Subject: Six-axis robot arm for our loading cells

Hello,

We build cells that load engine blocks and axle housings into machining centres. We want our own floor-mounted six-axis robot arm for them, 300 a year.

It must carry 165 kg, part and gripper together, with a reach of 2,790 mm from the turning axis to the centre of the wrist. The load's centre of mass lies up to 300 mm ahead of the tool flange and 200 mm to the side. The cells run three shifts, so the arm must hold this load in any pose without a rest. The three big axes need at least 90°/s and the wrist axes 120°/s. The arm must work through a full turn about its base.

For ISO 10218-1 we want hard stops on the three big axes. The one at the base must stop the loaded arm from full speed.

Coolant and iron chips fly around the part and ruin cables there. The wrist must be sealed to IP65.

The base, with its connectors, has to stand on a floor plate of 1,100 x 850 mm, which we drill to your pattern. Our crane lifts 1,250 kg. Grippers bolt to an ISO 9409-1-125-6-M10 flange. Our cabinet is separate. It supplies 380 V and has six servo drives, each good for 24 A continuous and 40 A peak. The arm must still know its position after the cabinet has been off.

The arm should cost us no more than 20,000 dollars to build, without the cabinet. A machine shop with an iron foundry next door will make it. They hob and harden spur gears but can't grind teeth, and any other kind of gear has to be bought.

Regards,
Cell engineering

The designer's answer:

**What 165 kg asks of each joint**

The load weighs 1,619 N. I put the wrist centre 245 mm behind the flange, so the load's centre lies √(545² + 200²) = 580 mm from it. That is 940 N m on the roll and tilt axes (J4, J5), and 1,619 N x 0.2 m = 324 N m on the flange axis (J6).

At J3 the lever is 1,368 + 580 mm, or 3,150 N m. Forearm and wrist add an estimated 1,350. At J2, stretched forward, the load alone makes 1,619 N x 3.06 m = 4,950 N m. With the links' weight the total passes 9,000.

Reach comes from 310 mm between J1 and J2, a 1,130 mm lower arm leaning 80° forward, and a forearm of 1,350 with a 220 offset: 310 + 1,113 + 1,368 = 2,791 mm.

**Why a gas spring pushes the lower arm**

J2's motor drives through 171:1. At 80% efficiency, 9,000 N m needs 66 N m at the motor. A 42 N m motor already draws the cabinet's 24 A, so a larger one is out. A counterweight half a metre behind J2 would need 6,300 / (9.81 x 0.5) = 1,280 kg, more than the crane lifts.

A nitrogen spring in the hollow lower arm does it. It is longest near upright, so it helps on both sides. At full reach it gives about 30.8 kN on a 206 mm lever, or 6,300 N m. The worst pose is then backward, with the arm 42° back and the forearm laid over behind it. I estimate 5,500 N m there, against 42 x 171 x 0.8 = 5,750.

A parallel linkage would put J3's 26 kg motor at the shoulder and save up to 290 N m at J2. It also adds rods and pivots, and keeps the forearm from folding over backward. I keep the serial arm.

**Wrist motors behind the elbow**

Three wrist motors weigh 34 kg. At the wrist they would add about 470 N m to J2, which has 250 to spare, and their cables would hang among the chips. They sit behind the elbow instead. Spur pairs turn three concentric tubes in the forearm, and no cable runs on to the wrist.

The outer tube drives J4's hollow reducer. The middle one drives J5 through a bevel pair. The inner one reaches J6 through a bevel pair, three spur gears and another bevel pair. The thinnest tube would whirl near 5,200 rpm and stays under 2,800, so none needs a middle bearing.

**Motor and reducer, axis by axis**

- J1 carries no weight. Its 7,800 N m peak brings about 3,100 kg m² to 90°/s in 0.6 s.
- J2 is above. Its reducer is rated at 5,800 N m.
- J3 needs 4,500. The reducer is rated at 4,900 and the motor gives 42 x 159 x 0.8 = 5,340.
- J4 and J5 need about 980 with the wrist's own weight. Both are rated at 1,100, and J5's motor gives 14.3 x 99.5 x 0.8 = 1,140.
- J6 needs 324 and is rated at 570.

Each reducer is a bought cycloidal unit whose main bearings carry the next link. For the cost aim, J1 to J3 use the same type of 6.6 kW motor, and J4 to J6 the same type of 3 kW motor.

**A full turn, and a stop beyond it**

A fixed stop would cost J1 part of its turn. A dog under the turret therefore pushes a pin on a slider, which moves 46.5 mm each way. The axis passes 180° both ways and stops near 182°.

Each end of the slider carries a steel tube that folds at about 110 kN over 46 mm, taking 5.1 kJ. A rubber buffer's force rises from nothing, so it would need about twice the stroke for the same peak force. J2 and J3 each have one dog between two rubber buffers, backed by cast shoulders.

**Iron castings and one in aluminium**

At 300 a year a wooden pattern pays, and the foundry is next door. Welded boxes would need many plates, jigs and straightening for the same closed shapes. Base, turret, lower arm, elbow, wrist body and tilting housing are sand cast in ductile iron, with 1.5° of draft and cores for their hollows. The lower arm's walls are mostly 13 mm. J3's peak of 9,300 N m makes only about 13 MPa at its narrow part, so stiffness and casting set the wall.

The forearm hangs far out, so it is A356, heat treated. An iron foundry can't pour that, so its casting must be bought in. Its 150 mm tube with 12 mm walls sees about 15 MPa from the load. Hardened washers spread its twelve M12 screws.

**Gears without a grinder**

Spur gears are hobbed and case-hardened in 16MnCr5. Unground teeth need room for distortion, so the meshes have 0.2 mm of backlash, 0.3 at J1. In J6's train that comes to an estimated 1.7 arcmin at the flange. The bevels are bought as lapped spiral pairs and set with shims.

**Cables through three joints**

J1's motor stands off the axis and drives through a centre gear, which leaves a 97 mm bore for the harness. Between a clip in the base and one on the turret the bundle simply twists. Across J2 it hangs in 1,080 mm of corrugated hose, then runs inside the lower arm and loops to the elbow. The main motors have 6 mm² cores for 24 A. Two lithium cells in the base keep the encoders counting while the cabinet is off.

**Building and servicing it**

The order is base, stop, J1 reducer, turret, J2 drive, lower arm, balancer, elbow. The wheels and tubes go on in plain view, and the forearm slides over them. The wrist body follows with its gears set on the bench. The braked wrist motors come after it, so that the splines can find their teeth. Tilting housing, J5 reducer, spur gears, J6 reducer and flange finish the wrist, and the harness is threaded last.

Each motor comes off with four screws and two plugs, once its axis is propped, since the brake is inside the motor. At J2 a prop isn't enough: without a load the spring's 6,300 N m beats the links' 4,100 or so and throws the arm up. A strut bolted between turret and lower arm must hold it both ways. The batteries come out on their hatch. Reamed holes on both sides of every axis take a gauge pin for zeroing.

**Check against the brief**

- Payload held in any pose: not shown. J2 is tightest, with about 4% left, and J3's reducer has 8%, both on estimated weights. If the links come out heavier, J2 needs a stronger spring and J3 a larger reducer. J2's motor temperature is to be tested, and the reducers' life in three shifts worked out. The tilting moments on the reducers' bearings are still to be agreed with their supplier.
- Reach: met, 2,791 mm.
- Speed: the ratios allow the 90 and 120°/s. J2's motor then turns 2,565 rpm but is rated at 1,500, so its torque there must be checked. The slowest main axis makes 105°/s (J1 102 with its new gears) and the slowest wrist axis 140°/s. Cycle times under load are to be tested.
- Full turn: met, ±180°.
- Hard stop at the base: missed at full stretch. With the load's centre at the flange and the drive cut off, the arm brings about 5.7 kJ at 115°/s and the motor's rotor 0.4, against the tube's 5.1. Slider friction and J1's brake aren't shown to take the rest. With it 300 mm further out, the load's share rises from 3.1 to 3.7 kJ. A speed limit in the control fails with the control, so J1's gears must go from 20 and 86 teeth to 18 and 88. At the motor's 3,000 rpm that makes 102°/s and about 5.4 kJ with the rotor, so the tube also needs a thicker wall. A crash test must confirm the tube, which is replaced after each crash.
- Hard stops on J2 and J3: fitted, but weak against a full-speed crash. The load alone brings 2.6 kJ at J2, and 10 mm of rubber takes little of it. The cast shoulder gets the rest and may break. Crush tubes like J1's must replace the rubber, sized for load and links. They may cost swing, but not J2's 80° forward, so to fold there J2's tube needs more clearance at the turret and a longer stroke in the balancer. To be tested.
- IP65 wrist: lip seals and O-rings are in place, but J5's cheek seal still needs a dust lip; to be tested.
- Floor plate: met, about 920 x 745 mm with the sockets, on 1,100 x 850. From J1 (x forward, y left), tap eight M20 at (±254.6, ±299.8) and (±299.8, ±254.6), and ream two 16 mm pin holes at ±(284.3, 284.3).
- Mass: met, about 1,100 kg by estimate against 1,250.
- Tool flange: met, six M10 on a 125 mm circle with an 80 mm pilot.
- Cabinet: met, 24 A and 40 A on the main motors.
- Position kept with the cabinet off: planned for about 8,000 h, from two AA cells of some 2.4 Ah at 0.6 mA. Cells and holders aren't drawn yet.
- Cost: not costed. Shared motors, sand castings and unground gears serve it. It must be added up from quotes.

The lower arm has heavy corners at its lower window and beside its head that no feeder of their own reaches. They need chills in the mould, and the first casting is to be cut open there.

The model below still lacks:

- J1's new gear pair and thicker crush tubes
- crush tubes at J2 and J3, with the clearance and balancer stroke for J2's
- J2's strut
- the dust lip on J5's cheek seal
- the battery cells and their holders

All of these hold up the release, and so do the torque margins at J2 and J3 and the cost.

design.py (build123d, millimetres) builds the pieces and their assembly, and ends with product, the parts list, where each made piece names the folder of its shop programs. Its other words: bodies: what moves as one, the first standing still; joins: how the copies of a body hold; joints: a tree, each at 0 in the pose drawn; stops: copies that meet at the end of a range; loops: pins that close a linkage; couples: gears, screws, belts and cables; cables: drawn only; order: each copy with the way it comes from, and how far; show: about six seconds of the product at work; stands: false if it is held, hung or bolted down; mounted: what a wall, door or bench holds; yearly: how many are made in a year; spec: the ratings, loads, sizes and flows of such a product; drives: what moves each axis; tools: tool points with their payload; tolerances: datums, sizes and fits that matter, by piece. Part 1 of 5:

FILE: design.py
"""Six-axis arm for 165 kg at 2790 mm reach: cast links, cycloidal reducers, a gas balancer in the lower arm and a geared in-line wrist."""

import math
from functools import cache
from typing import NamedTuple

from build123d import *


# ---------------------------------------------------------------- axes and pose
SHOULDER_X, SHOULDER_Z = 310, 670  # J2, from the foot of J1
ARM_LENGTH = 1130  # J2 to J3
FOREARM_OFFSET = 220  # J3 to the forearm's axis
FOREARM_LENGTH = 1350  # J3 to the wrist centre
FLANGE_X = 245  # wrist centre to the tool face
ARM_LEAN, FOREARM_RISE = 25, 12.5  # degrees back from upright; degrees above level

SHOULDER = Pos(SHOULDER_X, 0, SHOULDER_Z)
ARM = SHOULDER * Rot(0, -ARM_LEAN, 0)  # z runs up the lower arm, x points forward
ELBOW = Pos((ARM * Pos(0, 0, ARM_LENGTH)).position)
FORE = ELBOW * Rot(0, -FOREARM_RISE, 0) * Pos(0, 0, FOREARM_OFFSET)  # x runs along the forearm's axis
WRIST = FORE * Pos(FOREARM_LENGTH, 0, 0)

# ---------------------------------------------------------------- fits and fasteners
LEAD_IN = 0.8  # chamfer at the mouth of every seat
DRAFT = 1.5  # degrees, on the walls that a pattern draws from the sand
LEAN = math.tan(math.radians(DRAFT))
SLIP, LARGE_SLIP, GEAR_SLIP = 0.04, 0.12, 0.06  # off the shaft's diameter; over 100 across; in a ground bore of that size
K5, N7, H7 = 0.012, 0.015, 0.012  # a bearing grips with one ring only, on its shaft (k5) or in the idler (N7), and slides in its housing (H7)
PRESS, SEAL_PRESS = 0.03, 0.1  # on the diameter of a pressed pin, and of a lip seal
FLOAT = 0.4  # end play of a bearing that need not locate its shaft
NEEDLE_PLAY, H5 = 0.03, 0.01  # a needle bearing's rollers lie so much outside its nominal bore, and its ground journal so much inside
PITCH = {3: 0.5, 4: 0.7, 5: 0.8, 6: 1, 8: 1.25, 10: 1.5, 12: 1.75, 16: 2, 20: 2.5}
TAP_DRILL = {3: 2.5, 4: 3.3, 5: 4.2, 6: 5, 8: 6.8, 10: 8.5, 12: 10.2, 16: 14, 20: 17.5}
CLEARANCE = {3: 3.4, 4: 4.5, 5: 5.5, 6: 6.6, 8: 9, 10: 11, 12: 13.5, 16: 17.5, 20: 22}
HEAD = {3: 5.5, 4: 7, 5: 8.5, 6: 10, 8: 13, 10: 16, 12: 18, 16: 24}  # ISO 4762
SOCKET = {3: 2.5, 4: 3, 5: 4, 6: 5, 8: 6, 10: 8, 12: 10, 16: 14}
KEY_LENGTH = 20
SPOT_D, SPOT = {10: 18, 12: 22, 16: 27}, 1.5  # spot faces under the screw heads on a casting
ZERO_PIN_D, WRIST_PIN_D = 8, 5  # reamed holes on both links of each axis, which a gauge pin lines up at the axis's zero
CLAMP_D = 6.8  # holes by which a casting is screwed to the mill's plate
PORT_D, PORT_PITCH, PLUG_LENGTH = 10, 1, 8  # grease ports for DIN 906 M10 x 1
CORD, GROOVE_W, CORD_GAP = 3, 4, 2.5  # O-rings on the reducers' spigots, squeezed 17%
BOLT_SEAL_T, LOCK_WASHER_T, TERMINAL_T = 1.5, 0.7, 1  # bonded seals, toothed washers and ring terminals
CLIP_D, CLIP_BAND, CLIP_LEG, CLIP_W, CLIP_NUT_T = (48, 36), 2.8, 2, 15, 5  # P-clips for thirteen cables, and for the nine or eight that go on
CLIP_PAD = (70, 26, 6)  # cast under each P-clip


class Holes(NamedTuple):
    """Like holes; each place lies on the face, with its z pointing out of the work."""
    places: list
    d: float
    depth: float
    thread: float = 0  # tapped length
    sink_d: float = 0
    sink: float = 0


class Key(NamedTuple):
    """A parallel key, and how deep its keyways go in shaft and hub."""
    width: float
    height: float
    sunk: float
    hub: float


KEY, WIDE_KEY, MOTOR_KEY = Key(6, 6, 3.5, 2.8), Key(10, 6, 3.7, 2.4), Key(8, 7, 4, 3.3)  # DIN 6885-1; the wide one, for a hollow shaft, DIN 6885-3


class Seat(NamedTuple):
    """A machined round recess under a plane."""
    plane: Plane
    d: float
    depth: float
    lead: float = LEAD_IN


def up(z, x=0, y=0):
    return Plane((x, y, z), (1, 0, 0), (0, 0, 1))


def down(z, x=0, y=0):
    return Plane((x, y, z), (1, 0, 0), (0, 0, -1))


def near(y, x=0, z=0):
    return Plane((x, y, z), (1, 0, 0), (0, -1, 0))


def far(y, x=0, z=0):
    return Plane((x, y, z), (1, 0, 0), (0, 1, 0))


def front(x, y=0, z=0):
    return Plane((x, y, z), (0, 1, 0), (1, 0, 0))


def rear(x, y=0, z=0):
    return Plane((x, y, z), (0, 1, 0), (-1, 0, 0))


def polar(radius, angle):
    return radius * math.cos(math.radians(angle)), radius * math.sin(math.radians(angle))


def evenly(count, first=0):
    return [first + 360 * k / count for k in range(count)]


def groups(count, each, step, first):
    return [middle + step * (k - (each - 1) / 2) for middle in evenly(count, first) for k in range(each)]


def mirrored(half):
    return [*half, *[(x, -y) for x, y in reversed(half)]]


def spots(plane, points):
    return [plane.location * Pos(*point) for point in points]


def circle_of(plane, radius, angles):
    return spots(plane, [polar(radius, angle) for angle in angles])


def corners(x, y):
    return [(x, y), (-x, y), (-x, -y), (x, -y)]


def tapped(places, size, thread, depth=None):
    return Holes(places, size, depth or thread + 3 * PITCH[size], thread)


def ports(places, depth):
    return Holes(places, PORT_D, depth, depth)


def spot_faced(plane, depth, size, radius, angles):
    return Holes(circle_of(plane, radius, angles), CLEARANCE[size], depth, 0, SPOT_D[size], SPOT)


def turned_over(places):
    return [place * Rot(180, 0, 0) for place in places]


def buffer_place(radius, angle, y, way):
    """A buffer whose top lies in the radial plane at that angle about Y, and looks toward rising (1) or falling (-1) angles."""
    return Rot(0, -angle, 0) * Pos(radius, y, 0) * Rot(90 - 90 * way, 0, 0) * Pos(0, 0, -BUFFER_SIZE[2])


def dog_outline(radii, angles):
    """Two radial faces, which meet the buffers squarely."""
    return [polar(radii[0], angles[0]), polar(radii[1], angles[0]), polar(radii[1], angles[1]), polar(radii[0], angles[1])]


def buffer_seat(place):
    """The (x, z) outline of the shoulder and the face that back a buffer."""
    return [(at.X, at.Z) for at in ((place * Pos(x, 0, z)).position for x, z in BUFFER_SEAT)]


def clip_loop(d):
    """From a P-clip's screw to the middle of its loop; the bundle runs along y."""
    return Pos(-d / 2 - CLIP_BAND - 8, 0, d / 2 + CLIP_BAND)


# ---------------------------------------------------------------- bought drives
class Reducer(NamedTuple):
    """Cycloidal unit: z = 0 is the case's mounting face, and the output looks along +z."""
    flange_d: float
    flange: float
    body_d: float
    out: float  # the carrier's face
    spigot_d: float
    spigot: float
    carrier_d: float
    pilot_d: float
    bore: float
    case_screws: tuple  # size, radius, angles
    carrier_screws: tuple  # rows of size, radius, angles
    ratio: float
    dowel: int  # hardened pins that clock case and carrier to their links
    case_dowel: float  # its angle, on the circle of the screws
    carrier_dowels: tuple  # radius, angles


PILOT, CASE_GAP, RUNNING_GAP = 4, 3, 0.3  # the carrier's pilot; case to link; carrier to case
WAIST = Reducer(460, 53, 404, 99, 404, 18, 330, 160, 138, (12, 216, [a for a in evenly(24, 7.5) if not 270 < a < 330 and 30 < a < 345]), ((16, 140, evenly(12, 15)),), 36, 12, 22.5, (140, [0]))
SHOULDER_GEAR = Reducer(354, 32, 308, 71, 308, 44, 282, 100, 31, (12, 166, evenly(24, 7.5)), ((12, 127, groups(3, 7, 11, 43)), (16, 95, groups(3, 3, 17, 43))), 171, 12, 0, (112, [343]))
ELBOW_GEAR = Reducer(306, 22, 264, 39, 264, 60, 240, 100, 31, (10, 143, evenly(20, 9)), ((10, 107, groups(3, 6, 14, 90)), (16, 78, groups(3, 3, 21, 90))), 159, 10, 0, (88, [134]))
ROLL_GEAR = Reducer(224, 30, 224, 66, 186, 24, 172, 90, 50, (8, 103, groups(4, 4, 13, 45)), ((10, 75, groups(4, 4, 15, 0)),), 43, 8, 0, (72, [45]))
PITCH_GEAR = Reducer(188, 18, 158, 56, 158, 8, 140, 50, 36, (8, 86.5, evenly(12, 15)), ((8, 58, groups(3, 5, 15, 0)), (8, 42, groups(3, 2, 22, 0))), 67, 6, 0, (56, [60]))
TWIST_GEAR = Reducer(156, 16, 126, 32, 126, 16, 108, 40, 21, (6, 70.5, evenly(12, 15)), ((8, 32, groups(3, 4, 26.5, 30)),), 61, 8, 0, (46, [90, 210, 315]))
DOWEL_LENGTH, DOWEL_ROOM, M6 = {6: 16, 8: 20, 10: 24, 12: 28, 16: 40}, 2, 0.01  # ISO 8734, ground m6; half of a pin stands in each part
# Beside a pilot the dowel is a diamond pin, which bears only across the radius: the play of its head, and its lands' share of the diameter
DOWEL_PLAY, DOWEL_LAND = {6: 0.02, 8: 0.02, 10: 0.06, 12: 0.06}, 0.2
TOOL_DOWEL_ZONE = 0.05  # three pins share the torque of J6, so their holes lie this true to the pilot, in flange and carrier


def dowel_holes(places, d):
    return Holes(places, d, DOWEL_LENGTH[d] / 2 + DOWEL_ROOM)


def case_dowel(unit, plane=Plane.XY):
    """The hole in the link that carries the case; the plane is the unit's own."""
    return dowel_holes(circle_of(plane, unit.case_screws[1], [unit.case_dowel]), unit.dowel)


def carrier_dowels(unit, plane=Plane.XY):
    """The holes in the link that the carrier turns."""
    return dowel_holes(turned_over(circle_of(plane.offset(unit.out), *unit.carrier_dowels)), unit.dowel)


class Motor(NamedTuple):
    """AC servo: z = 0 is the flange's face, and the shaft points along +z."""
    side: float
    length: float
    cap_d: float
    cap: float
    pilot_d: float
    screw: int
    screw_circle: float
    shaft_d: float
    shaft: float
    key: Key
    box: tuple  # terminal box: height, width, from z, to z
    plug_d: float
    seal: tuple  # oil seal in its nose
    stator: tuple  # outside, bore, length of the stack, and of the end windings on each side
    drum: tuple = ()  # a hollow rotor's bore and web


MOTOR_FLANGE, MOTOR_PILOT, AIR_GAP = 16, 4, 0.6
# The main motors have tooth-wound coils round a wide, hollow rotor, whose rear bearing reaches into the cap
MAIN_MOTOR = Motor(160, 272, 104, 48, 130, 10, 165, 28, 60, MOTOR_KEY, (44, 88, -238, -120), 38, (34, 48, 7), (140, 100, 172, 12), (80, 24))  # IEC 60072 flange FF165
WRIST_MOTOR = Motor(120, 240, 84, 46, 110, 8, 130, 22, 55, KEY, (28, 64, -80, -24), 26, (28, 40, 7), (96, 57.6, 114, 18))  # IEC 60072 flange FF130
PLUG_REACH, ENCODER_PLUG_D = 40, 18


def motor_taps(motor, *faces):
    return tapped([place for face in faces for place in circle_of(face, motor.screw_circle / 2, evenly(4, 45))], motor.screw, 17, 19.5)


# deep-groove ball bearings: bore, outside, width
B6004, B6704, B6806, B6807, B6809, B6810 = (20, 42, 12), (20, 27, 4), (30, 42, 7), (35, 47, 7), (45, 58, 7), (50, 65, 7)
B6813, B6814, B6908, B6913 = (65, 85, 10), (70, 90, 10), (40, 62, 12), (65, 90, 13)
PINION_BEARING, EYE_BEARING = (25, 32, 16), (35, 45, 20)  # needle bearings HK2516 and NK35/20
# lip seals: shaft, outside, width
INPUT_SEAL, SLEEVE_SEAL, CHEEK_SEAL, EYE_SEAL = (45, 62, 8), (110, 130, 12), (68, 90, 7), (35, 45, 4)
ROLL_SEAL, PITCH_SEAL, TWIST_SEAL = (65, 80, 8), (45, 55, 7), (25, 35, 7)

# ---------------------------------------------------------------- end stops
# J2 and J3 each have one dog between two buffers. After 10 mm of squeeze the dog lands on a cast shoulder, short of the buffer's screw.
BUFFER_SIZE, BUFFER_FLOOR, BUFFER_SLEEVE_D = (38, 30, 26), 6, 11  # the screw clamps a steel sleeve
BUFFER_SEAT = [(-34, 17), (-22, 17), (-22, 0), (22, 0)]  # along the radius and up from the buffer's foot
SHOULDER_RANGE, ELBOW_RANGE, OVERRUN = (-60, 80), (-150, 78), 2  # from upright and from square; degrees more until a dog touches
SHOULDER_DOG, SHOULDER_DOG_Y, SHOULDER_BUFFER = ((190, 250), (64, 94)), -84, (222, -102)  # radii and angles; its end; a buffer's radius and y
ELBOW_DOG, ELBOW_DOG_Y, ELBOW_BUFFER = ((172, 226), (31, 44)), -173, (206, -157)  # the dog stands out as far as the buffers


def buffer_pair(dog, span, radius, y):
    return [buffer_place(radius, dog[1][0] - span[1] - OVERRUN, y, 1), buffer_place(radius, dog[1][1] - span[0] + OVERRUN, y, -1)]


# The turret's dog pushes a pin on a long greased slider, so that J1 passes 180 degrees either way, and stops at 182
STOP_RADIUS, STOP_TRAVEL, STOP_PLAY = 267, 46.5, 0.5
SLIDER, STOP_PIN = (88.9, 50.8, 46), (36, 92)  # length, width, height; diameter, height
CRUSH_TUBE, CRUSH_SUNK, CRUSH_STROKE = (34.925, 28.575, 68), 4, 46  # outside, bore, length
STOP_SIZE, STOP_ROOM = (356, 69.85, 57.15), SLIDER[0] + 2 * (CRUSH_TUBE[2] - CRUSH_SUNK + STOP_TRAVEL)
STOP_WALL_X = (STOP_SIZE[0] + STOP_ROOM) / 4  # each end wall has a dowel, which takes the blow, between two screws
STOP_SCREWS, STOP_DOWELS, STOP_DOWEL_D = corners(STOP_WALL_X, 22), [(STOP_WALL_X, 0), (-STOP_WALL_X, 0)], 16
DOG_SIZE, DOG_RADIUS, DOG_SCREWS = (76, 38.1, 38.1), 277, [(20, 0), (-20, 0)]
POCKET_R = 8  # in the corners of a milled pocket
DOG_POCKET = (DOG_SIZE[0] + 2 * POCKET_R, DOG_SIZE[1] + 0.1, 9.5)  # its walls take the blow off the dog's screws

# ---------------------------------------------------------------- base
PAD_H, FOOT_TOP, DECK_Z, DECK, BASE_WALL = 15, 42, 260, 28, 14
WAIST_Z = 266  # the carrier of J1 stands here
TURRET_Z = WAIST_Z + WAIST.out
TURRET_FACE = down(TURRET_Z)
FOOT_RADIUS, FOOT_PAD, FOOT_HOLE = 378, (200, 78), (14, 32)
FOOT_EYE = (222, 324)  # four M20 lifting eyes (DIN 580, 1200 kg each), where their rings turn clear of skirt and ribs
FOOT_PIN, FOOT_PIN_D = 24, 16  # from the middle of a foot: two pins that locate the base
LOBE_RADIUS, LOBE_R, LOBE_END, FOOT_WAISTS = 315, 150, (371, 200), (358, 345, 358, 345)
FOOT_ROOT = (230, 135, 48)  # a flat cone thickens each foot toward the skirt: the radius of its place, its own radius, its height
SKIRT_LOW = [(340, 122), (178, 290), (-178, 290), (-300, 165)]  # half outlines, at the feet and at the deck
SKIRT_HIGH = [(307, 105), (160, 258), (-150, 258), (-268, 140)]
BOX_LOW, BOX_HIGH, BOX_TOP, BOX_FRONT = (-535, 195), (-464, 177), 316, -310  # rear corner of the connector box
RIB = [(-510, -182), (-170, -240)]
RIB_T, RIB_TOP = 16, 236
PANEL_SIZE, PANEL_WINDOW, PANEL_T = (300, 200), (256, 156), 4.76
GASKET_T, SPACER_D, SPACER_T = 6, 10, 4  # the panel's screws clamp spacers, which leave the foam squeezed by a third
PANEL_SLOPE = math.degrees(math.atan2(BOX_HIGH[0] - BOX_LOW[0], BOX_TOP - PAD_H))
PANEL = Plane(((BOX_LOW[0] + BOX_HIGH[0]) / 2, 0, (PAD_H + BOX_TOP) / 2), (0, -1, 0), (-math.cos(math.radians(PANEL_SLOPE)), 0, math.sin(math.radians(PANEL_SLOPE))))
PANEL_SCREWS = [*corners(139, 89), (0, 89), (0, -89)]
SOCKET_AT, SOCKET_CUT, SOCKET_SCREWS = [(-88, 0), (-22, 0)], (36, 108), corners(16, 65)  # size 24 B bulkhead housings
BOARD_AT, BOARD_SIZE, BOARD_T, BOARD_SCREWS, STANDOFF = (68, 10), (80, 110), 1.6, corners(35, 50), 10
CELL_X, CELL_PEG = (-17, 3), (6, 23.25, 2.6)  # holders for AA cells, and the pegs that locate them
BOARD_PLUG, EARTH_AT, EARTH_NUT_T = (28, -34), (68, -70), 5.2
HATCH_SIZE, HATCH_WINDOW, HATCH_T, HATCH_SCREWS = (112, 142), (86, 116), 3.04, corners(50, 65)  # the board comes out on its hatch
SLEEVE_D, SLEEVE_BORE, SLEEVE_COLLAR, SLEEVE_Z = 110, 97.2, 113, (234, 262, 274, 458)
STOP_AT, STOP_PAD = Plane((-STOP_RADIUS, 0, WAIST_Z), (0, 1, 0), (0, 0, 1)), (STOP_SIZE[0], 66, 8)
MARK_SIZE, MARK_SHANK, MARK_AT, MARK_BOSS_D = (20, 52), (16, 18), polar(243, -88), 30  # the zero post of J1
EYE_BOSS_AT, EYE_BOSS_D, EYE_BOSS_H = -400, 40, 14
BASE_CLIP = Plane((-190, 30, 186), (0, 1, 0), (0, 0, -1))
BASE_EARTH = Plane((BASE_CLIP.origin.X - CLIP_PAD[1] / 2, 6, 214), (0, -1, 0), (-1, 0, 0))  # the earth stud, on the clip's pad

FEET = [Plane(Rot(0, 0, angle) * Pos(FOOT_RADIUS, 0, FOOT_TOP)) for angle in evenly(4, 45)]
BASE_FLOOR_HOLES = Holes([p for foot in FEET for p in spots(foot, mirrored([FOOT_HOLE]))], CLEARANCE[20], FOOT_TOP)
BASE_PAD = Seat(up(WAIST_Z), WAIST.carrier_d + 10, 0)
BASE_SEATS = [Seat(up(WAIST_Z), WAIST.pilot_d, PILOT), Seat(up(WAIST_Z - PILOT), SLEEVE_D, WAIST_Z - PILOT - DECK_Z + DECK)]
BASE_CARRIER_HOLES = tapped(circle_of(up(WAIST_Z), *WAIST.carrier_screws[0][1:]), 16, WAIST_Z - DECK_Z + DECK, WAIST_Z - DECK_Z + DECK)
BASE_JIG_HOLES = [tapped(spots(PANEL, PANEL_SCREWS), 6, 18, 24), tapped(spots(STOP_AT, STOP_SCREWS), 10, 22), tapped(spots(up(FOOT_TOP), corners(*FOOT_EYE)), 20, FOOT_TOP, FOOT_TOP),
                  tapped(spots(up(BOX_TOP + EYE_BOSS_H), [(EYE_BOSS_AT, 0)]), 16, 34, 34), tapped([BASE_CLIP.location, BASE_EARTH.location], 6, 14)]
BASE_DOWELS = dowel_holes(spots(STOP_AT, STOP_DOWELS), STOP_DOWEL_D)
BASE_REAMED = [carrier_dowels(WAIST, TURRET_FACE), BASE_DOWELS, Holes([up(WAIST_Z, *MARK_AT).location], MARK_SHANK[0], MARK_SHANK[1] + DOWEL_ROOM), Holes([foot.location * Pos(FOOT_PIN, 0) for foot in FEET[::2]], FOOT_PIN_D, FOOT_TOP)]

# ---------------------------------------------------------------- turret
PLATE_R, PLATE_LOW, PLATE_TOP = 258, 368, 403
DOME_R, DOME_TOP, CHAMBER_R, CHAMBER_TOP = 187, 460, 142, 438
RING_R, RING_NEAR, RING_FAR, RING_TAPER = 200, -66, 47, 5.5
ARCH = [(-195, 440), (-195, 645), (200, 800), (200, 440)]
ARCH_WINDOW = [(-105, 476), (-105, 600), (75, 665), (75, 476)]
ARCH_T, ARCH_RIB, ARCH_WEB = 66, 26, 38
LOW_PIN, LUG_R, LUG_Y = (345, 450), 44, (-314, -284, -224, -196)  # outer lug, slot, inner lug
LUG_BACK = 10  # the inner lug runs on so far behind the pin's tip, and closes its bore
PLATE_NOSE = [(50, -253), (250, -314), (312, -314), (312, -220), (380, -220), (380, -110), (440, -50), (440, 30), (125, 225)]
BEAM, BEAM_TOP = [(268, LUG_Y[2]), (400, LUG_Y[2]), (400, -132), (478, -72), (478, 0), (268, 0)], 468  # from the ring to the inner lug
BEAM_POCKET = [(290, -196), (376, -196), (376, -122), (446, -62), (290, -62)]
RING_POCKET = [(188, 404), (456, 404), (474, 600), (136, 620), (144, 480), (188, 480)]
TURRET_BUFFERS = [SHOULDER * place for place in buffer_pair(SHOULDER_DOG, SHOULDER_RANGE, *SHOULDER_BUFFER)]
LEDGE = [(330, 420), (410, 420), (450, 458), *reversed(buffer_seat(TURRET_BUFFERS[0])), (432, 510), (388, 474), (330, 462)]
REAR_LEDGE = [*buffer_seat(TURRET_BUFFERS[1]), (70, 722), (110, 672), (126, 690)]
LEDGE_Y = -119
DOG_PAD, DOG_AT = down(TURRET_Z, DOG_RADIUS), down(TURRET_Z + DOG_POCKET[2], DOG_RADIUS)
FORK_SLOT = [(172, 520), (172, 418), (283, 418), (325, PLATE_LOW), (450, PLATE_LOW), (450, 520)]  # its floor ties the outer lug to the inner
TURRET_CLIP = Plane((-93, 42, 659), (-1, 0, 0), (0, 1, 0))
# Above that clip a bracket holds the turret's end of the hose across J2, leaning away from the arm
HOSE_PAD, HOSE_PAD_SIZE, HOSE_SCREWS = Plane((-58, ARCH_T / 2 + 6, 692), (-1, 0, 0), (0, 1, 0)), (96, 56, 8), [(36, 0), (-36, 0)]
HOSE_LEG, HOSE_FLANGE, HOSE_BRACKET_T, HOSE_BEND = (-14, 140), (52, 98), 4.76, (115, 6)  # the leg's ends; along the flange to its hole and its end; angle and inner radius
HOSE_BRACKET_HOLES = Holes(spots(up(HOSE_BRACKET_T), HOSE_SCREWS), CLEARANCE[8], HOSE_BRACKET_T)
HOSE_FACE = Pos(0, HOSE_LEG[1], HOSE_BRACKET_T + HOSE_BEND[1]) * Rot(HOSE_BEND[0], 0, 0) * Pos(0, HOSE_FLANGE[0], -HOSE_BRACKET_T - HOSE_BEND[1]) * Rot(180, 0, 0)
RING_BOSS, SHOULDER_ZERO = (68, 44, 26), 209  # angle, width and height of the pad that carries the zero hole, and the hole's radius
RING_NOTCH = (10, 7)  # across that pad: the mark by which J2 is brought near its zero
WAIST_MODULE, WAIST_TEETH, WAIST_MESH = 3, (20, 86), (398, 424)  # pinion and centre gear
WAIST_MOTOR_ANGLE = 62
WAIST_MOTOR_AT = polar(WAIST_MODULE * sum(WAIST_TEETH) / 2, WAIST_MOTOR_ANGLE)
WAIST_MOTOR_Z, MOTOR_BOSS = 464, 172
WELL_D, WELL_ROOM = 78, (128, 394, 444)  # round the pinion: diameter, from z, to z
HUB_D, HUB_SPIGOT, HUB_SCREWS = 170, 124, (8, 74, evenly(6))  # input hub of the J1 reducer
PIN_D, PIN_SHOULDER, CAP_T, CAP_SCREWS = 35, 42, 6, (5, 27.5, evenly(6, 30))
RING_SUNK, RING_SPIGOT, RING_FLANGE_D, END_PLAY = 4, 6, 56, 0.2  # the flanged thrust ring on each side of each eye of the balancer

TURRET_MOTOR, TURRET_RING, TURRET_BACK = up(WAIST_MOTOR_Z, *WAIST_MOTOR_AT), near(RING_NEAR, SHOULDER_X, SHOULDER_Z), far(RING_FAR + 3, SHOULDER_X, SHOULDER_Z)
TURRET_LUG = near(LUG_Y[0] - 2, *LOW_PIN)
TURRET_SEATS = {"under": [Seat(TURRET_FACE, WAIST.spigot_d, WAIST.spigot + 1), Seat(down(CHAMBER_TOP), SLEEVE_SEAL[1], SLEEVE_SEAL[2])],
                "top": [Seat(TURRET_MOTOR, MAIN_MOTOR.pilot_d, MOTOR_PILOT + 1)],
                "near": [Seat(TURRET_RING, SHOULDER_GEAR.spigot_d, SHOULDER_GEAR.spigot + 1), Seat(TURRET_LUG, PIN_SHOULDER, 34), Seat(near(LUG_Y[2], *LOW_PIN), PIN_SHOULDER, RING_SUNK, 0), Seat(near(LUG_Y[2] + RING_SUNK, *LOW_PIN), PIN_D, 29, 0)],
                "far": [Seat(TURRET_BACK, MAIN_MOTOR.pilot_d, MOTOR_PILOT + 1), Seat(TURRET_BACK.offset(-MOTOR_PILOT - 1), INPUT_SEAL[1], INPUT_SEAL[2] + 1)]}
TURRET_BOLTS = spot_faced(up(PLATE_TOP), PLATE_TOP - TURRET_Z, *WAIST.case_screws[:2], [-angle for angle in WAIST.case_screws[2]])._replace(sink_d=SPOT_D[16])  # a cutter long enough to reach past the arch
TURRET_HOLES = {"under": [tapped(spots(DOG_AT, DOG_SCREWS), 16, 30, 30)], "top": [motor_taps(MAIN_MOTOR, TURRET_MOTOR)],
                "near": [tapped(circle_of(TURRET_RING, *SHOULDER_GEAR.case_screws[1:]), 12, 26), tapped(circle_of(TURRET_LUG, *CAP_SCREWS[1:]), 5, 11)],
                "far": [motor_taps(MAIN_MOTOR, TURRET_BACK), tapped([TURRET_CLIP.location], 6, 14), tapped(spots(HOSE_PAD, HOSE_SCREWS), 8, 16)]}
TURRET_CLAMPS = Holes(spots(near(-ARCH_T / 2), [(-140, 510), (-130, 622), (4, 678), (44, 698)]), CLAMP_D, ARCH_WEB)
TURRET_PORTS = [*spots(up(DOME_TOP), [(-70, -100), (-100, 70)]), *spots(far(RING_FAR, SHOULDER_X, SHOULDER_Z), [(0, 126), (0, -126)])]
TURRET_PORT_HOLES, TURRET_BUFFER_HOLES = ports(TURRET_PORTS, 32), tapped(TURRET_BUFFERS, 8, 16)
TURRET_REAMED = [case_dowel(WAIST, TURRET_FACE), case_dowel(SHOULDER_GEAR, TURRET_RING), Holes([up(PLATE_TOP, *MARK_AT).location], ZERO_PIN_D, PLATE_TOP - PLATE_LOW),
                 Holes(circle_of(TURRET_RING.offset(-4), SHOULDER_ZERO, RING_BOSS[:1]), ZERO_PIN_D, RING_BOSS[1])]

# ---------------------------------------------------------------- lower arm
# rows: z up the arm, rear and front x, outer and inner y
ARM_ROWS = [(10, -220, 262, -336, -141), (125, -220, 254, -336, -141), (245, -218, 226, -335, -141), (375, -213, 180, -333, -141), (495, -205, 142, -330, -141), (615, -196, 112, -326, -142),
            (730, -189, 96, -319, -149), (850, -182, 92, -313, -158), (955, -176, 101, -304, -161), (1050, -165, 126, -288, -160), (ARM_LENGTH, -145, 142, -263, -159)]
ARM_WALL, ARM_CORNER, ARM_PARTING = 13, 32, -210
SKIRT_ARC = (85, -312, 462)  # centre and radius of the skirt's open edge
HUB_R, HUB_Y = 150, (RING_NEAR - SHOULDER_GEAR.out, -190)
HUB_WEB = [(-196, 90), (-214, 60), (-220, 0), (-120, -46), (148, -20), (246, 118), (241, 200), (206, 266), (120, 215), (-60, 215)]
WEB_Y, WEB_T = HUB_Y[0] - 7, 36
# Inside, the web runs up the rear wall as it does up the front one, and that wall thickens toward the skirt's edge
LIP_X, LIP_Z = -192, (70, 300)
REAR_WEB = [(-230, 0), (-230, LIP_Z[1]), (-150, LIP_Z[1]), (-20, 205), (-20, 0)]
REAR_LIP = [(-230, 0), (-230, LIP_Z[1]), (-208, LIP_Z[1]), (LIP_X, LIP_Z[0]), (LIP_X, 0)]
HUB_HEEL = [(-217, LIP_Z[0]), (-224, -2), (-180, -23), (-174, -10), (LIP_X, 16), (LIP_X, LIP_Z[0])]  # the rear wall runs on along the web's edge
HEEL_Y = (HUB_Y[0] - 10, ARM_PARTING + 2)
HEEL_BLEND, HEEL_FADE = 40, (80, 6)  # the radius by which the heel joins the skirt's edge, and the length and depth over which it fades into it
RIM_R, BOSS_BLEND = 4, 7
ELBOW_FACE_Y = -116
HEAD_R, HEAD_Y, HEAD_SLOPE, RECESS_D, RECESS_Y = 146, (ELBOW_FACE_Y - ELBOW_GEAR.out, -262), 6, 250, -240
RECESS_STEP = (286, -282)  # diameter and floor of the crescent where the arm's flank rises beside the recess
HEAD_WALL, HEAD_POST = 15, (91, 52, 33)  # the head is a box; radius, width and half angle of the posts round its screws
TOP_PIN, TOP_PIN_Y, TOP_CAP_D, LOW_CAP_D = (-81, 760), -321, 78, 66
BALANCER_Y, EYE_W = -254, 50
ARM_BOSSES = [(-150, 188, -350), (150, 188, -350), (-116, 912, -322), (18, 912, -322)]  # x, z, face
ARM_BOSS_D, ARM_STRIP, ARM_STRIP_HOLES = 44, (10, 196, -346, 196, 40), [(-65, 0), (-22, 0), (22, 0), (65, 0)]
ARM_DOG = far(SHOULDER_DOG_Y, *polar(*[sum(pair) / 2 for pair in SHOULDER_DOG]))
ARM_BUFFERS = [Pos(0, 0, ARM_LENGTH) * place for place in buffer_pair(ELBOW_DOG, ELBOW_RANGE, *ELBOW_BUFFER)]
ARM_BRACKETS, BRACKET_Y = [[(80, 896), (60, 915), (60, 970)], [(-172, 950), (-140, 950), (-140, 1052)]], (-141, -196)  # the gussets behind their seats
ELBOW_ZERO, ZERO_BOSS_D = 168, 24  # radius of the zero holes of J3
ARM_ZERO = far(-140, 0, ARM_LENGTH - ELBOW_ZERO)
ARM_EARTH = Plane((-10, -130, 555), (-1, 0, 0), (0, 1, 0))  # the earth stud
# The hose leaves the lower window toward the top and the rear, and so clears the arch at J2's rear stop; the upper window lies outside the wrist motors' sweep
HOSE_ANGLE = -55
CABLE_WINDOWS, CABLE_WINDOW = [Plane(far(-130, 60, 340).location * Rot(0, 0, HOSE_ANGLE)), far(-130, -70, 660)], (84, 110, 30)
# Between the windows a clip holds the harness to the inner wall, 15 clear of the balancer. Its screw comes from outside
ARM_RUN, ARM_CLIP_Y = CABLE_WINDOWS[1].origin - CABLE_WINDOWS[0].origin, (-158, -138)
ARM_RUN_AT = near(ARM_CLIP_Y[0], *tuple(CABLE_WINDOWS[0].origin + ARM_RUN / 2)[::2]).location * Rot(0, 0, ARM_RUN.get_angle(Vector(0, 0, 1)))
ARM_CLIP = Plane(ARM_RUN_AT * Pos(-clip_loop(CLIP_D[1]).position.X, 0))
ARM_CLIP_HOLE = Holes(turned_over([ARM_CLIP.offset(ARM_CLIP_Y[0] - ARM_CLIP_Y[1]).location]), CLEARANCE[6], ARM_CLIP_Y[1] - ARM_CLIP_Y[0])
WINDOW_COVER, WINDOW_COVER_T, WINDOW_SCREWS = (116, 142, 12), 3.04, corners(46, 59)
GLAND_D, GLAND_FLATS, GLAND_Z, GLAND_NUT_T = 63, 70, (-15, 48), 10  # M63 x 1.5
GLAND_BORE, GLAND_INSERT = 50, (54, 22, 42)  # the largest plug passes once the slit insert is out
HOSE_D, HOSE_BORE, HOSE_SOCKET, FITTING_HEX = 54.5, 48, (68, 43, 35), 12  # conduit NW 48; the diameter and length of a fitting's socket, and how deep the hose goes in
HARNESS_BEND = 60  # of the bundle's middle, in the hose's elbow and behind both windows

ARM_HUB, ARM_HEAD, ARM_PIN = far(HUB_Y[0]), far(HEAD_Y[0], 0, ARM_LENGTH), near(TOP_PIN_Y, *TOP_PIN)
ARM_SEATS = {"far": [Seat(ARM_HUB, SHOULDER_GEAR.pilot_d, PILOT + 1), Seat(ARM_HEAD, ELBOW_GEAR.pilot_d, PILOT + 1)],
             "near": [Seat(ARM_PIN, PIN_SHOULDER, 40), Seat(near(LUG_Y[2], *TOP_PIN), PIN_SHOULDER, RING_SUNK, 0), Seat(near(LUG_Y[2] + RING_SUNK, *TOP_PIN), PIN_D, 30, 0)]}
ARM_HUB_HOLES = [spot_faced(near(HUB_Y[1]), HUB_Y[0] - HUB_Y[1], *row) for row in SHOULDER_GEAR.carrier_screws]
ARM_HEAD_HOLES = [spot_faced(near(RECESS_Y, 0, ARM_LENGTH), HEAD_Y[0] - RECESS_Y, *row) for row in ELBOW_GEAR.carrier_screws]
ARM_TAPS = [tapped(circle_of(ARM_PIN, *CAP_SCREWS[1:]), 5, 11), tapped([near(y, x, z).location for x, z, y in ARM_BOSSES], 10, 15),
            tapped(spots(near(ARM_STRIP[2], *ARM_STRIP[:2]), ARM_STRIP_HOLES), 8, 12), tapped(ARM_BUFFERS, 8, 16), tapped([ARM_EARTH.location], 6, 14)]
ARM_REAMED = [carrier_dowels(SHOULDER_GEAR, near(RING_NEAR)), carrier_dowels(ELBOW_GEAR, near(ELBOW_FACE_Y, 0, ARM_LENGTH))._replace(depth=HEAD_Y[0] - RECESS_Y),
              Holes([far(SHOULDER_DOG_Y, *polar(SHOULDER_ZERO, RING_BOSS[0])).location, ARM_ZERO.location], ZERO_PIN_D, 14)]
ARM_PORT_HOLE = ports([near(HUB_Y[1]).location], HUB_Y[0] - HUB_Y[1] - PILOT - 1)
WINDOW_TAPS = tapped([place for window in CABLE_WINDOWS for place in spots(window, WINDOW_SCREWS)], 6, 12)

# ---------------------------------------------------------------- balancer, along z from the lower pin
PIN_LOW, PIN_HIGH = Vector(LOW_PIN[0], BALANCER_Y, LOW_PIN[1]), (ARM * Pos(TOP_PIN[0], BALANCER_Y, TOP_PIN[1])).position
BALANCER_LENGTH = (PIN_HIGH - PIN_LOW).length
BALANCER = Plane(PIN_LOW, Vector(0, 1, 0).cross(PIN_HIGH - PIN_LOW), PIN_HIGH - PIN_LOW).location
ROD_THREAD = Holes([Pos(0, 0, 135)], 36, 40, 40)
ROD_D, ROD_Z, CYLINDER_D, CYLINDER_Z = 50, (135, 485), 84, 385
GAS_BORE, GAS_Z, STROKE = 70, (445, 905), (-180, 20)  # 127 bar open, 163 closed; J2 on its forward shoulder takes 170 of the closing stroke

# ---------------------------------------------------------------- elbow housing, about the forearm's axis
GEARBOX_X, GEARBOX_Y, GEARBOX_Z, GEARBOX_WALL, MOTOR_WALL = (90, 245), (-134, 144), (-136, 128), 18, 26
GEARBOX_NECK = [(118, 110), (132, 133)]  # from the back: the box's corner radii, which run out into the round flange
CUP_R, CUP_FAR, ELBOW_MOTOR_Y = 181, -42, -16
CUP_PAD = (108, 30, 10)  # angle, width and height of the pad on the cup's rim
APRON_Y, APRON_T = (-110, 122), 20
APRON = [(242, -60), (242, -280), (130, -370), (80, -398), (30, -408)]  # front wall and chin
ELBOW_SPIGOT_D = 160
SPUR_MODULE = 2
SPUR_BACKLASH, SPLINE_BACKLASH = 0.05, 0.02  # by so many modules each gear's teeth are thin; a mesh has twice that, which covers the pilots' play and the quench
# J4, J5, J6: teeth of pinion and wheel, the motor's angle round the axis, the wheel's rear face
STAGES = {4: (27, 75, -42, 178), 5: (35, 52, 137, 148), 6: (42, 45, 43, 128)}
WHEEL_W, PINION_HUB_D, PINION_FOOT = 18, 36, 5
WRIST_PAD, PAD_CORNER = WRIST_MOTOR.side + 1, 26


class Mount(NamedTuple):
    """What a wheel runs in: two spaced bearings, each with the x of its rear face, and a lip seal ahead of them."""
    back: tuple
    back_x: float
    ahead: tuple
    ahead_x: float
    seal: tuple


# The roll wheel runs in the forearm, the pitch wheel in the roll wheel, and the twist wheel between the housing and the pitch wheel
MOUNTS = {4: Mount(B6814, 200, B6813, 250, ROLL_SEAL), 5: Mount(B6810, STAGES[4][3], B6809, 236, PITCH_SEAL), 6: Mount(B6806, 117, B6806, STAGES[5][3], TWIST_SEAL)}
SEAL_FLOOR = {axis: mount.ahead_x + mount.ahead[2] + 1 + mount.seal[2] for axis, mount in MOUNTS.items()}
STACK_X = MOUNTS[6].back_x


def nest(axis, play=0):
    """The (diameter, from x, to x) bores round a wheel's stem: rear seat, passage, front seat, the seal's seat. The front bearing floats."""
    back, back_x, ahead, ahead_x, seal = MOUNTS[axis]
    levels = [back_x, back_x + back[2] + play, ahead_x, ahead_x + ahead[2] + 2 * FLOAT, SEAL_FLOOR[axis]]
    return list(zip((back[1] + H7, ahead[1] + 1, ahead[1] + H7, seal[1]), levels, levels[1:]))


MOTOR_AT = {axis: polar(SPUR_MODULE * (pinion + wheel) / 2, angle) for axis, (pinion, wheel, angle, _) in STAGES.items()}
FOREARM_SCREWS = (12, 120, evenly(12))
LIFTING_BOSS = up(154, 172)  # an M16 eye (DIN 580, 700 kg) lifts the upper arm
ELBOW_CLIP = far(ELBOW_MOTOR_Y - 3, -120, -FOREARM_OFFSET)

ELBOW_RING, ELBOW_BACK = near(ELBOW_FACE_Y, 0, -FOREARM_OFFSET), far(ELBOW_MOTOR_Y, 0, -FOREARM_OFFSET)
ELBOW_FRONT, ELBOW_REAR = front(GEARBOX_X[1]), rear(GEARBOX_X[0])
PINION_SEAT = Seat(front(GEARBOX_X[1], *MOTOR_AT[4]), PINION_BEARING[1] - N7, PINION_BEARING[2] + 2)  # carries the far end of the long roll pinion
ELBOW_SEATS = {"near": [Seat(ELBOW_RING, ELBOW_GEAR.spigot_d, ELBOW_GEAR.spigot + 1)],
               "far": [Seat(ELBOW_BACK, MAIN_MOTOR.pilot_d, MOTOR_PILOT + 1), Seat(ELBOW_BACK.offset(-MOTOR_PILOT - 1), INPUT_SEAL[1], INPUT_SEAL[2] + 1)],
               "front": [Seat(ELBOW_FRONT, ELBOW_SPIGOT_D, 24), Seat(front(STACK_X + B6806[2]), B6806[1] + H7, B6806[2]), Seat(front(STACK_X), 36, 2, 0), PINION_SEAT, Seat(PINION_SEAT.plane.offset(-PINION_SEAT.depth), 28, 14, 0)],
               "rear": [Seat(rear(GEARBOX_X[0], *at), WRIST_MOTOR.pilot_d, MOTOR_WALL + 2) for at in MOTOR_AT.values()]}
ELBOW_HOLES = {"near": [tapped(circle_of(ELBOW_RING, *ELBOW_GEAR.case_screws[1:]), 10, 22)],
               "far": [motor_taps(MAIN_MOTOR, ELBOW_BACK), tapped([ELBOW_CLIP.location], 6, 14)],
               "front": [tapped(circle_of(ELBOW_FRONT, *FOREARM_SCREWS[1:]), 12, 20, 26)],
               "rear": [motor_taps(WRIST_MOTOR, *[rear(GEARBOX_X[0], *at) for at in MOTOR_AT.values()])]}
ELBOW_CLAMPS = Holes(circle_of(ELBOW_RING, 168, [130, 170, 210, 250]), CLAMP_D, CUP_FAR - ELBOW_FACE_Y)
GEARBOX_CLAMPS = spots(rear(GEARBOX_X[0] + 3), [(-72, 22), (-8, 72), (-32, 26)])  # hold the casting on the mill, and are plugged for good
GEARBOX_PORTS = [far(GEARBOX_Y[1], 150, z).location for z in (84, -92)]  # at the top and the bottom of the far wall, clear of the motors
ELBOW_PORT_HOLES = ports([*GEARBOX_CLAMPS, *GEARBOX_PORTS, *circle_of(ELBOW_BACK.offset(-3), 104, evenly(2, 20))], 32)
ELBOW_TAPS = [tapped(spots(near(GEARBOX_Y[0]), [(128, 100), (150, 50)]), 8, 10, 12.5), tapped([LIFTING_BOSS.location], 16, 29)]
FOREARM_DOWEL = (10, FOREARM_SCREWS[1], 15)  # diameter, radius, angle
ELBOW_REAMED = [case_dowel(ELBOW_GEAR, ELBOW_RING), dowel_holes(circle_of(ELBOW_FRONT, FOREARM_DOWEL[1], FOREARM_DOWEL[2:]), FOREARM_DOWEL[0]),
                Holes(circle_of(ELBOW_RING.offset(-3), ELBOW_ZERO, [270]), ZERO_PIN_D, CUP_FAR - ELBOW_FACE_Y - 3)]

# ---------------------------------------------------------------- forearm
FOREARM_X = (222, GEARBOX_X[1], 268, 1056)  # spigot's end, flange's two faces, the bell's face
FOREARM_NOSE_R = 58  # reaches into the gearbox, up to the roll wheel
FOREARM_FLANGE_R, TUBE_R, TUBE_WALL = 135, 75, 12
CONE_R, CONE_X, BELL_X = 98, (285, 351), (974, 1008)
FOREARM_BOSSES, FOREARM_BOSS_D, FOREARM_BOSS_Z = (540, 675), 44, 84
WEB_BORE, WEB_X = 70, (272, 1004, 1017)
BACK_FACE, BACK_CONE = 2, 6  # the back of a flange is cast as a flat cone, and faced where its screws bear
FOREARM_SEAT_R, FOREARM_WASHER = 106, (24, 13, 2.5)  # ISO 7089
FOREARM_SEATS = {"rear": [Seat(rear(start), d, end - start, LEAD_IN * (start < FOREARM_X[0])) for d, start, end in nest(4, FLOAT)],
                 "front": [Seat(front(FOREARM_X[3]), ROLL_GEAR.spigot_d, ROLL_GEAR.spigot + 1), Seat(front(WEB_X[2]), *ROLL_SEAL[1:])]}
FOREARM_BOLTS = Holes(circle_of(front(FOREARM_X[2] - BACK_FACE), *FOREARM_SCREWS[1:]), CLEARANCE[12], FOREARM_X[2] - BACK_FACE - FOREARM_X[1])
FOREARM_BELL_HOLES = tapped(circle_of(front(FOREARM_X[3]), *ROLL_GEAR.case_screws[1:]), 8, 22)
FOREARM_PORT_HOLES = ports([side(way * ROLL_GEAR.flange_d / 2, WEB_X[2] + 7).location for side, way in ((up, 1), (down, -1))], 34)
FOREARM_TAPS = tapped([up(FOREARM_BOSS_Z, x).location for x in FOREARM_BOSSES], 8, 12)

FOREARM_REAMED = [ELBOW_REAMED[1]._replace(places=turned_over(ELBOW_REAMED[1].places)), case_dowel(ROLL_GEAR, front(FOREARM_X[3])), Holes([up(ROLL_GEAR.flange_d / 2, FOREARM_X[3] - 10).location], WRIST_PIN_D, 7)]


class Shaft(NamedTuple):
    """A length of drawn tube with a spline broached in each end. It floats between the shoulders of the stubs that it joins, and needs no bearing."""
    d: float
    bore: float
    teeth: int
    stub: float  # length of a stub's teeth and nose
    end: float  # the front shoulder, along the forearm


# Splines of module 1, with hobbed stubs. The thinnest tube would whirl at 5000 rpm, and turns at 2800 at most
# The pitch stub is the longest, so that the wrist finds that tube first and the twist shaft after it.
SHAFT_START, SPLINE_FLOAT, HOB_RELIEF, STUB_NOSE = WEB_X[0], 0.5, 15, 5
MOUTH, BROACH_RELIEF = 3, 5  # a tube's mouth, and the groove behind its spline, are so much wider than the pitch circle; the groove's length
QUILL_BEARING_X, QUILL_COLLAR_X = -218, -226  # from the wrist's centre
SHAFTS = {4: Shaft(63.5, 55.56, 56, 26, 1000), 5: Shaft(44.45, 34.925, 36, 34, FOREARM_LENGTH + QUILL_BEARING_X), 6: Shaft(25.4, 17.462, 18, 26, FOREARM_LENGTH + QUILL_COLLAR_X)}
STUB_BORE = {4: 47.5, 5: 28}  # round the next tube

# ---------------------------------------------------------------- wrist, about its centre
BODY_X = FOREARM_X[3] + ROLL_GEAR.out - FOREARM_LENGTH
BODY_FLANGE, BODY_SEAT_R = [(93, 14), (86, 22)], 65  # radius and thickness of its two steps
NECK, NECK_X, ROOT_R = (96, 72), -158, 60
NECK_BORE, NECK_SEAT_X = 51, -84
BORE_CLIP_T, BORE_CLIP_GROOVE, BORE_CLIP_SLOT = 2, 65, 2.15  # DIN 472 62 x 2
BALL_R, BALL_ROOM, BODY_NEAR, BODY_FAR = 74, 66, -62, 70
RING_Y, CHEEK_Y = (-112, -88), (72, 104)
SIDE_PLATE_R, SIDE_RING_D, SIDE_SCREWS = 113, 191, (8, 104, evenly(12, 15))
SIDE_PLATE_Y, SIDE_CROWN_R, SIDE_FLOAT = (-124, -143), 85, 0.6  # its spigot is loose, so that the far bearing centres the housing before the rim is screwed tight
BRIDGE = [(78, 20), (100, 44), (116, 60), (160, 60)]  # half outline between the cheeks
WEB_SCOOP = (185, -165, 97)  # centre and radius of the hollow between ring and nose
NOSE_R, NOSE_X = 85, (145, 190)
WRIST_SPUR_TEETH, WRIST_SPUR_Y = 31, (106, 125)
IDLER_X = SPUR_MODULE * WRIST_SPUR_TEETH
COUNTER_X = 2 * IDLER_X
COVER_X, COVER_R, COVER_TOP, COVER_WALL, COVER_ROOM = 176, 64, 135, 5, 41
COVER_SCREWS = [(-54, 0), (-20, 50), (-20, -50), (62, 53), (62, -53), (148, 50), (148, -50)]
CARTRIDGE_D, CARTRIDGE_Y, CARTRIDGE_SHIM_T = 60, (39, CHEEK_Y[1] - B6004[2], CHEEK_Y[1]), 0.91
CARTRIDGE_FLANGE, CARTRIDGE_SCREWS = (88, BODY_FAR + CARTRIDGE_SHIM_T, 76), (5, 39, evenly(4, 45))
FAR_BEARING_Y = CHEEK_Y[1] - FLOAT - B6913[2]
CHEEK_SEAL_Y = FAR_BEARING_Y - 1 - CHEEK_SEAL[2]  # keeps the spur gears' grease in, and dirt from that bearing
IDLER_PIN, IDLER_LIP = (16, 18, 25), 4  # diameter in the cheek, its length, the collar
CIRCLIP_T, CIRCLIP_GROOVE, CIRCLIP_SLOT = 1.2, 19, 1.3  # DIN 471 20 x 1.2
MITRE_MODULE, MITRE_BACKLASH = 3, 0.05  # bought in lapped pairs, one of each hand; each gear's teeth are so much thin
MITRE_SPIRAL, RIGHT, LEFT = 20, -1, 1  # degrees: at this angle the thrust never draws a gear toward the apex
SMALL_MITRE, LARGE_MITRE = (18, 11), (30, 14)  # teeth and face width
SMALL_HUB, LARGE_HUB, SMALL_BORE, LARGE_BORE = (31, 39, 46.5), (46.5, 70), B6004[0], B6807[0]  # faces, measured from the apex
# Every mitre gear is backed by a shim, chosen on the bench to its measured distance from the apex: outside, bore, thickness
LARGE_SHIM, SMALL_SHIM, BEARING_SHIM = (41, LARGE_BORE + 0.1, 1), (28, SMALL_BORE + 0.1, 1), (B6806[1] - 0.1, 36, 0.5)
TOOL_D, TOOL_PILOT, TOOL_CIRCLE, TOOL_RECESS = 160, 80, 125, 8  # ISO 9409-1-125-6-M10
TOOL_X = NOSE_X[1] + TWIST_GEAR.out

BODY_REAR, BODY_SIDE, BODY_BACK = rear(BODY_X), near(BODY_NEAR), far(BODY_FAR)
BODY_SEATS = {"rear": [Seat(BODY_REAR, ROLL_GEAR.pilot_d, PILOT + 1), Seat(BODY_REAR.offset(-PILOT - 1), B6908[1] + H7, QUILL_BEARING_X + B6908[2] - BODY_X - PILOT - 1), Seat(rear(NECK_SEAT_X), B6807[1] + H7, 15, 0),
                       Seat(rear(QUILL_BEARING_X - BORE_CLIP_SLOT), BORE_CLIP_GROOVE, BORE_CLIP_SLOT, 0)],
              "near": [Seat(BODY_SIDE, PITCH_GEAR.spigot_d, PITCH_GEAR.spigot + 1)], "far": [Seat(BODY_BACK, CARTRIDGE_D, 21)]}
BODY_BOLTS = Holes(circle_of(front(BODY_X + BODY_FLANGE[1][1] - BACK_FACE), *ROLL_GEAR.carrier_screws[0][1:]), CLEARANCE[10], BODY_FLANGE[1][1] - BACK_FACE)
BODY_SIDE_HOLES = tapped(circle_of(BODY_SIDE, *PITCH_GEAR.case_screws[1:]), 8, 14, 20)
BODY_CARTRIDGE_HOLES = tapped(circle_of(BODY_BACK, *CARTRIDGE_SCREWS[1:]), 5, 12)
BODY_PORT_HOLES = ports([up(BALL_R).location, down(-BALL_R).location], 10)
BODY_REAMED = [carrier_dowels(ROLL_GEAR, front(BODY_X - ROLL_GEAR.out)), case_dowel(PITCH_GEAR, BODY_SIDE),
               Holes([up(BODY_FLANGE[0][0], BODY_X + 6).location, near(-NECK[0] / 2, -SIDE_SCREWS[1]).location], WRIST_PIN_D, 7)]
TILT_FRONT, TILT_RING, TILT_CHEEK = front(NOSE_X[1]), near(RING_Y[0]), far(CHEEK_Y[1])
TILT_SEATS = {"front": [Seat(TILT_FRONT, TWIST_GEAR.spigot_d, TWIST_GEAR.spigot + 1)], "near": [Seat(TILT_RING, SIDE_RING_D, RING_Y[1] - RING_Y[0])],
              "far": [Seat(TILT_CHEEK, B6913[1] + H7, CHEEK_Y[1] - CHEEK_Y[0]), Seat(far(CHEEK_Y[1], COUNTER_X), CARTRIDGE_FLANGE[0] + 1, CHEEK_Y[1] - BODY_FAR), Seat(far(BODY_FAR, COUNTER_X), CARTRIDGE_D, 34)]}
TILT_HOLES = {"front": [tapped(circle_of(TILT_FRONT, *TWIST_GEAR.case_screws[1:]), 6, 16)], "near": [tapped(circle_of(TILT_RING, *SIDE_SCREWS[1:]), 8, 16, RING_Y[1] - RING_Y[0])],
              "far": [tapped(spots(TILT_CHEEK, COVER_SCREWS[:5]), 6, 14, CHEEK_Y[1] - CHEEK_Y[0]), tapped(spots(TILT_CHEEK, COVER_SCREWS[5:]), 6, 14),
                      tapped(circle_of(far(BODY_FAR, COUNTER_X), *CARTRIDGE_SCREWS[1:]), 5, 12)]}
TILT_PORT_HOLES = ports([side(way * BRIDGE[-1][1], COUNTER_X + 4).location for side, way in ((up, 1), (down, -1))], 28)
TILT_REAMED = [Holes([far(CHEEK_Y[1], IDLER_X).location], IDLER_PIN[0], IDLER_PIN[1] + 1), case_dowel(TWIST_GEAR, TILT_FRONT),
               Holes(circle_of(TILT_RING, SIDE_SCREWS[1], [180]), WRIST_PIN_D, RING_Y[1] - RING_Y[0]), Holes([up(NOSE_R, NOSE_X[1] - 9).location], WRIST_PIN_D, 7)]
SIDE_PLATE_HOLES = [Holes(circle_of(up(RING_Y[0] - SIDE_PLATE_Y[0]), *SIDE_SCREWS[1:]), CLEARANCE[8], RING_Y[0] - SIDE_PLATE_Y[0], 0, 14, 5),
                    Holes([p for _, r, angles in PITCH_GEAR.carrier_screws for p in circle_of(up(RING_Y[0] - SIDE_PLATE_Y[1]), r, angles)], CLEARANCE[8], 26, 0, 14, 7)]
SIDE_PLATE_DOWEL = carrier_dowels(PITCH_GEAR, up(RING_Y[0] - BODY_NEAR))
SIDE_PLATE_ZERO = Holes(circle_of(up(RING_Y[0] - SIDE_PLATE_Y[0]), SIDE_SCREWS[1], [180]), CLEARANCE[6], RING_Y[0] - SIDE_PLATE_Y[0])  # lets the gauge pin through
SIDE_PLATE_PORT = ports([up(RING_Y[0] - SIDE_PLATE_Y[1]).location], BODY_NEAR - PITCH_GEAR.out - PILOT - 1 - SIDE_PLATE_Y[1])
TOOL_T = FLANGE_X - TOOL_X
TOOL_BOLTS = Holes(circle_of(up(TOOL_T - TOOL_RECESS), *TWIST_GEAR.carrier_screws[0][1:]), CLEARANCE[8], TOOL_T - TOOL_RECESS, 0, 14, 8)
TOOL_TAPS = tapped(circle_of(up(TOOL_T), TOOL_CIRCLE / 2, evenly(6)), 10, TOOL_T, TOOL_T)
TOOL_REAMED = [Holes(circle_of(up(TOOL_T), TOOL_CIRCLE / 2, [90]), 10, TOOL_T), carrier_dowels(TWIST_GEAR, up(-TWIST_GEAR.out)), Holes([far(TOOL_D / 2, 0, TOOL_T / 2).location], WRIST_PIN_D, 7)]
COVER_T = COVER_TOP - CHEEK_Y[1]
COVER_HOLES = Holes(spots(up(COVER_T), COVER_SCREWS), CLEARANCE[6], COVER_T, 0, 11, 7)
COVER_PORT_HOLES = ports([far(COVER_R, 20, COVER_T / 2 - 2).location, near(-COVER_R, 104, COVER_T / 2 - 2).location], COVER_R - COVER_ROOM)


# ---------------------------------------------------------------- features, used inside a BuildPart
def outline(points, plane=Plane.XY, radius=0):
    with BuildSketch(plane) as shape:
        with BuildLine():
            Polyline(*points, close=True)
        make_face()
        if radius:
            fillet(shape.vertices(), radius)
    return shape.sketch


def slab(plane, width, height, radius):
    with BuildSketch(plane) as shape:
        RectangleRounded(width, height, radius)
    return shape.sketch


def parted(plane, across, along, parting, radius):
    """A rounded rectangle between these limits, its sides drafted both ways from the parting line."""
    sides = [[(x - way * abs(y - parting) * LEAN, y) for y in (along[0], parting, along[1])][::way] for x, way in zip(across, (-1, 1))]
    with BuildSketch(plane) as shape:
        add(outline([*sides[0], *sides[1]]))
        fillet([corner for corner in shape.vertices() if abs(corner.Y - parting) > 1], radius)
    return shape.sketch


def prism(points, plane, amount, radius=0, mode=Mode.ADD):
    extrude(outline(points, plane, radius), amount, dir=plane.z_dir, mode=mode)


def turned(profile, plane=Plane.XY, mode=Mode.ADD):
    """Revolves (radius, z) points about the plane's normal."""
    revolve(outline(profile, Plane(plane.origin, plane.x_dir, -plane.y_dir)), Axis(plane.origin, plane.z_dir), mode=mode)


def boss(plane, d, depth, mode=Mode.ADD):
    """A cylinder under the plane."""
    with Locations(plane):
        Cylinder(d / 2, depth, align=(Align.CENTER, Align.CENTER, Align.MAX), mode=mode)


def stud(plane, d, depth):
    """A round pad under the plane, drafted."""
    turned([(0, 0), (d / 2, 0), (d / 2 + depth * LEAN, -depth), (0, -depth)], plane)


def block(x, y, z, mode=Mode.ADD):
    with Locations((min(x), min(y), min(z))):
        Box(abs(x[1] - x[0]), abs(y[1] - y[0]), abs(z[1] - z[0]), align=Align.MIN, mode=mode)


def bore(*seats):
    for plane, d, depth, lead in seats:
        turned([(0, 0), *[(d / 2 + lead, 0)] * bool(lead), (d / 2, -lead), (d / 2, -depth), (0, -depth)], plane, Mode.SUBTRACT)


def drill(*patterns):
    for places, d, depth, thread, sink_d, sink in patterns:
        steps = [(sink_d, sink), (d, thread or depth), (TAP_DRILL[d] if thread and depth > thread else 0, depth)]
        with Locations(*places):
            for size, deep in steps:
                if size:
                    Cylinder(size / 2, deep, align=(Align.CENTER, Align.CENTER, Align.MAX), mode=Mode.SUBTRACT)


def clip_pad(plane, depth):
    extrude(slab(Plane(plane.location * Pos(-22, 0)), *CLIP_PAD), -depth)


def back_face(plane, radius):
    """Takes the raw skin off a flange, outside that radius."""
    turned([(radius, 0), (radius + 40, 0), (radius + 40, BACK_FACE + BACK_CONE), (radius, BACK_FACE + BACK_CONE)], plane, Mode.SUBTRACT)


def keyway(shaft_d, start, end, key=KEY):
    block((0, shaft_d / 2 + key.hub), (-key.width / 2, key.width / 2), (start, end), Mode.SUBTRACT)


def key_floor(shaft_d, z, key=KEY):
    """The floor of a keyway on the +x side of a shaft."""
    return Plane((shaft_d / 2 - key.sunk, 0, z), (0, 0, 1), (1, 0, 0))


def key_bar(shaft_d, z, key=KEY, length=KEY_LENGTH, mode=Mode.ADD):
    with BuildSketch(key_floor(shaft_d, z, key)) as shape:
        SlotOverall(length, key.width)
    extrude(shape.sketch, key.height, mode=mode)


def flat(groups_by_side):
    return [item for items in groups_by_side.values() for item in items]


def edges_at(part, axis, value, kind=None):
    found = part.edges().filter_by_position(axis, value - 0.01, value + 0.01).filter_by(lambda e: abs((e @ 0 - e @ 0.4).dot(axis.direction)) < 0.01)
    return found.filter_by(kind) if kind else found
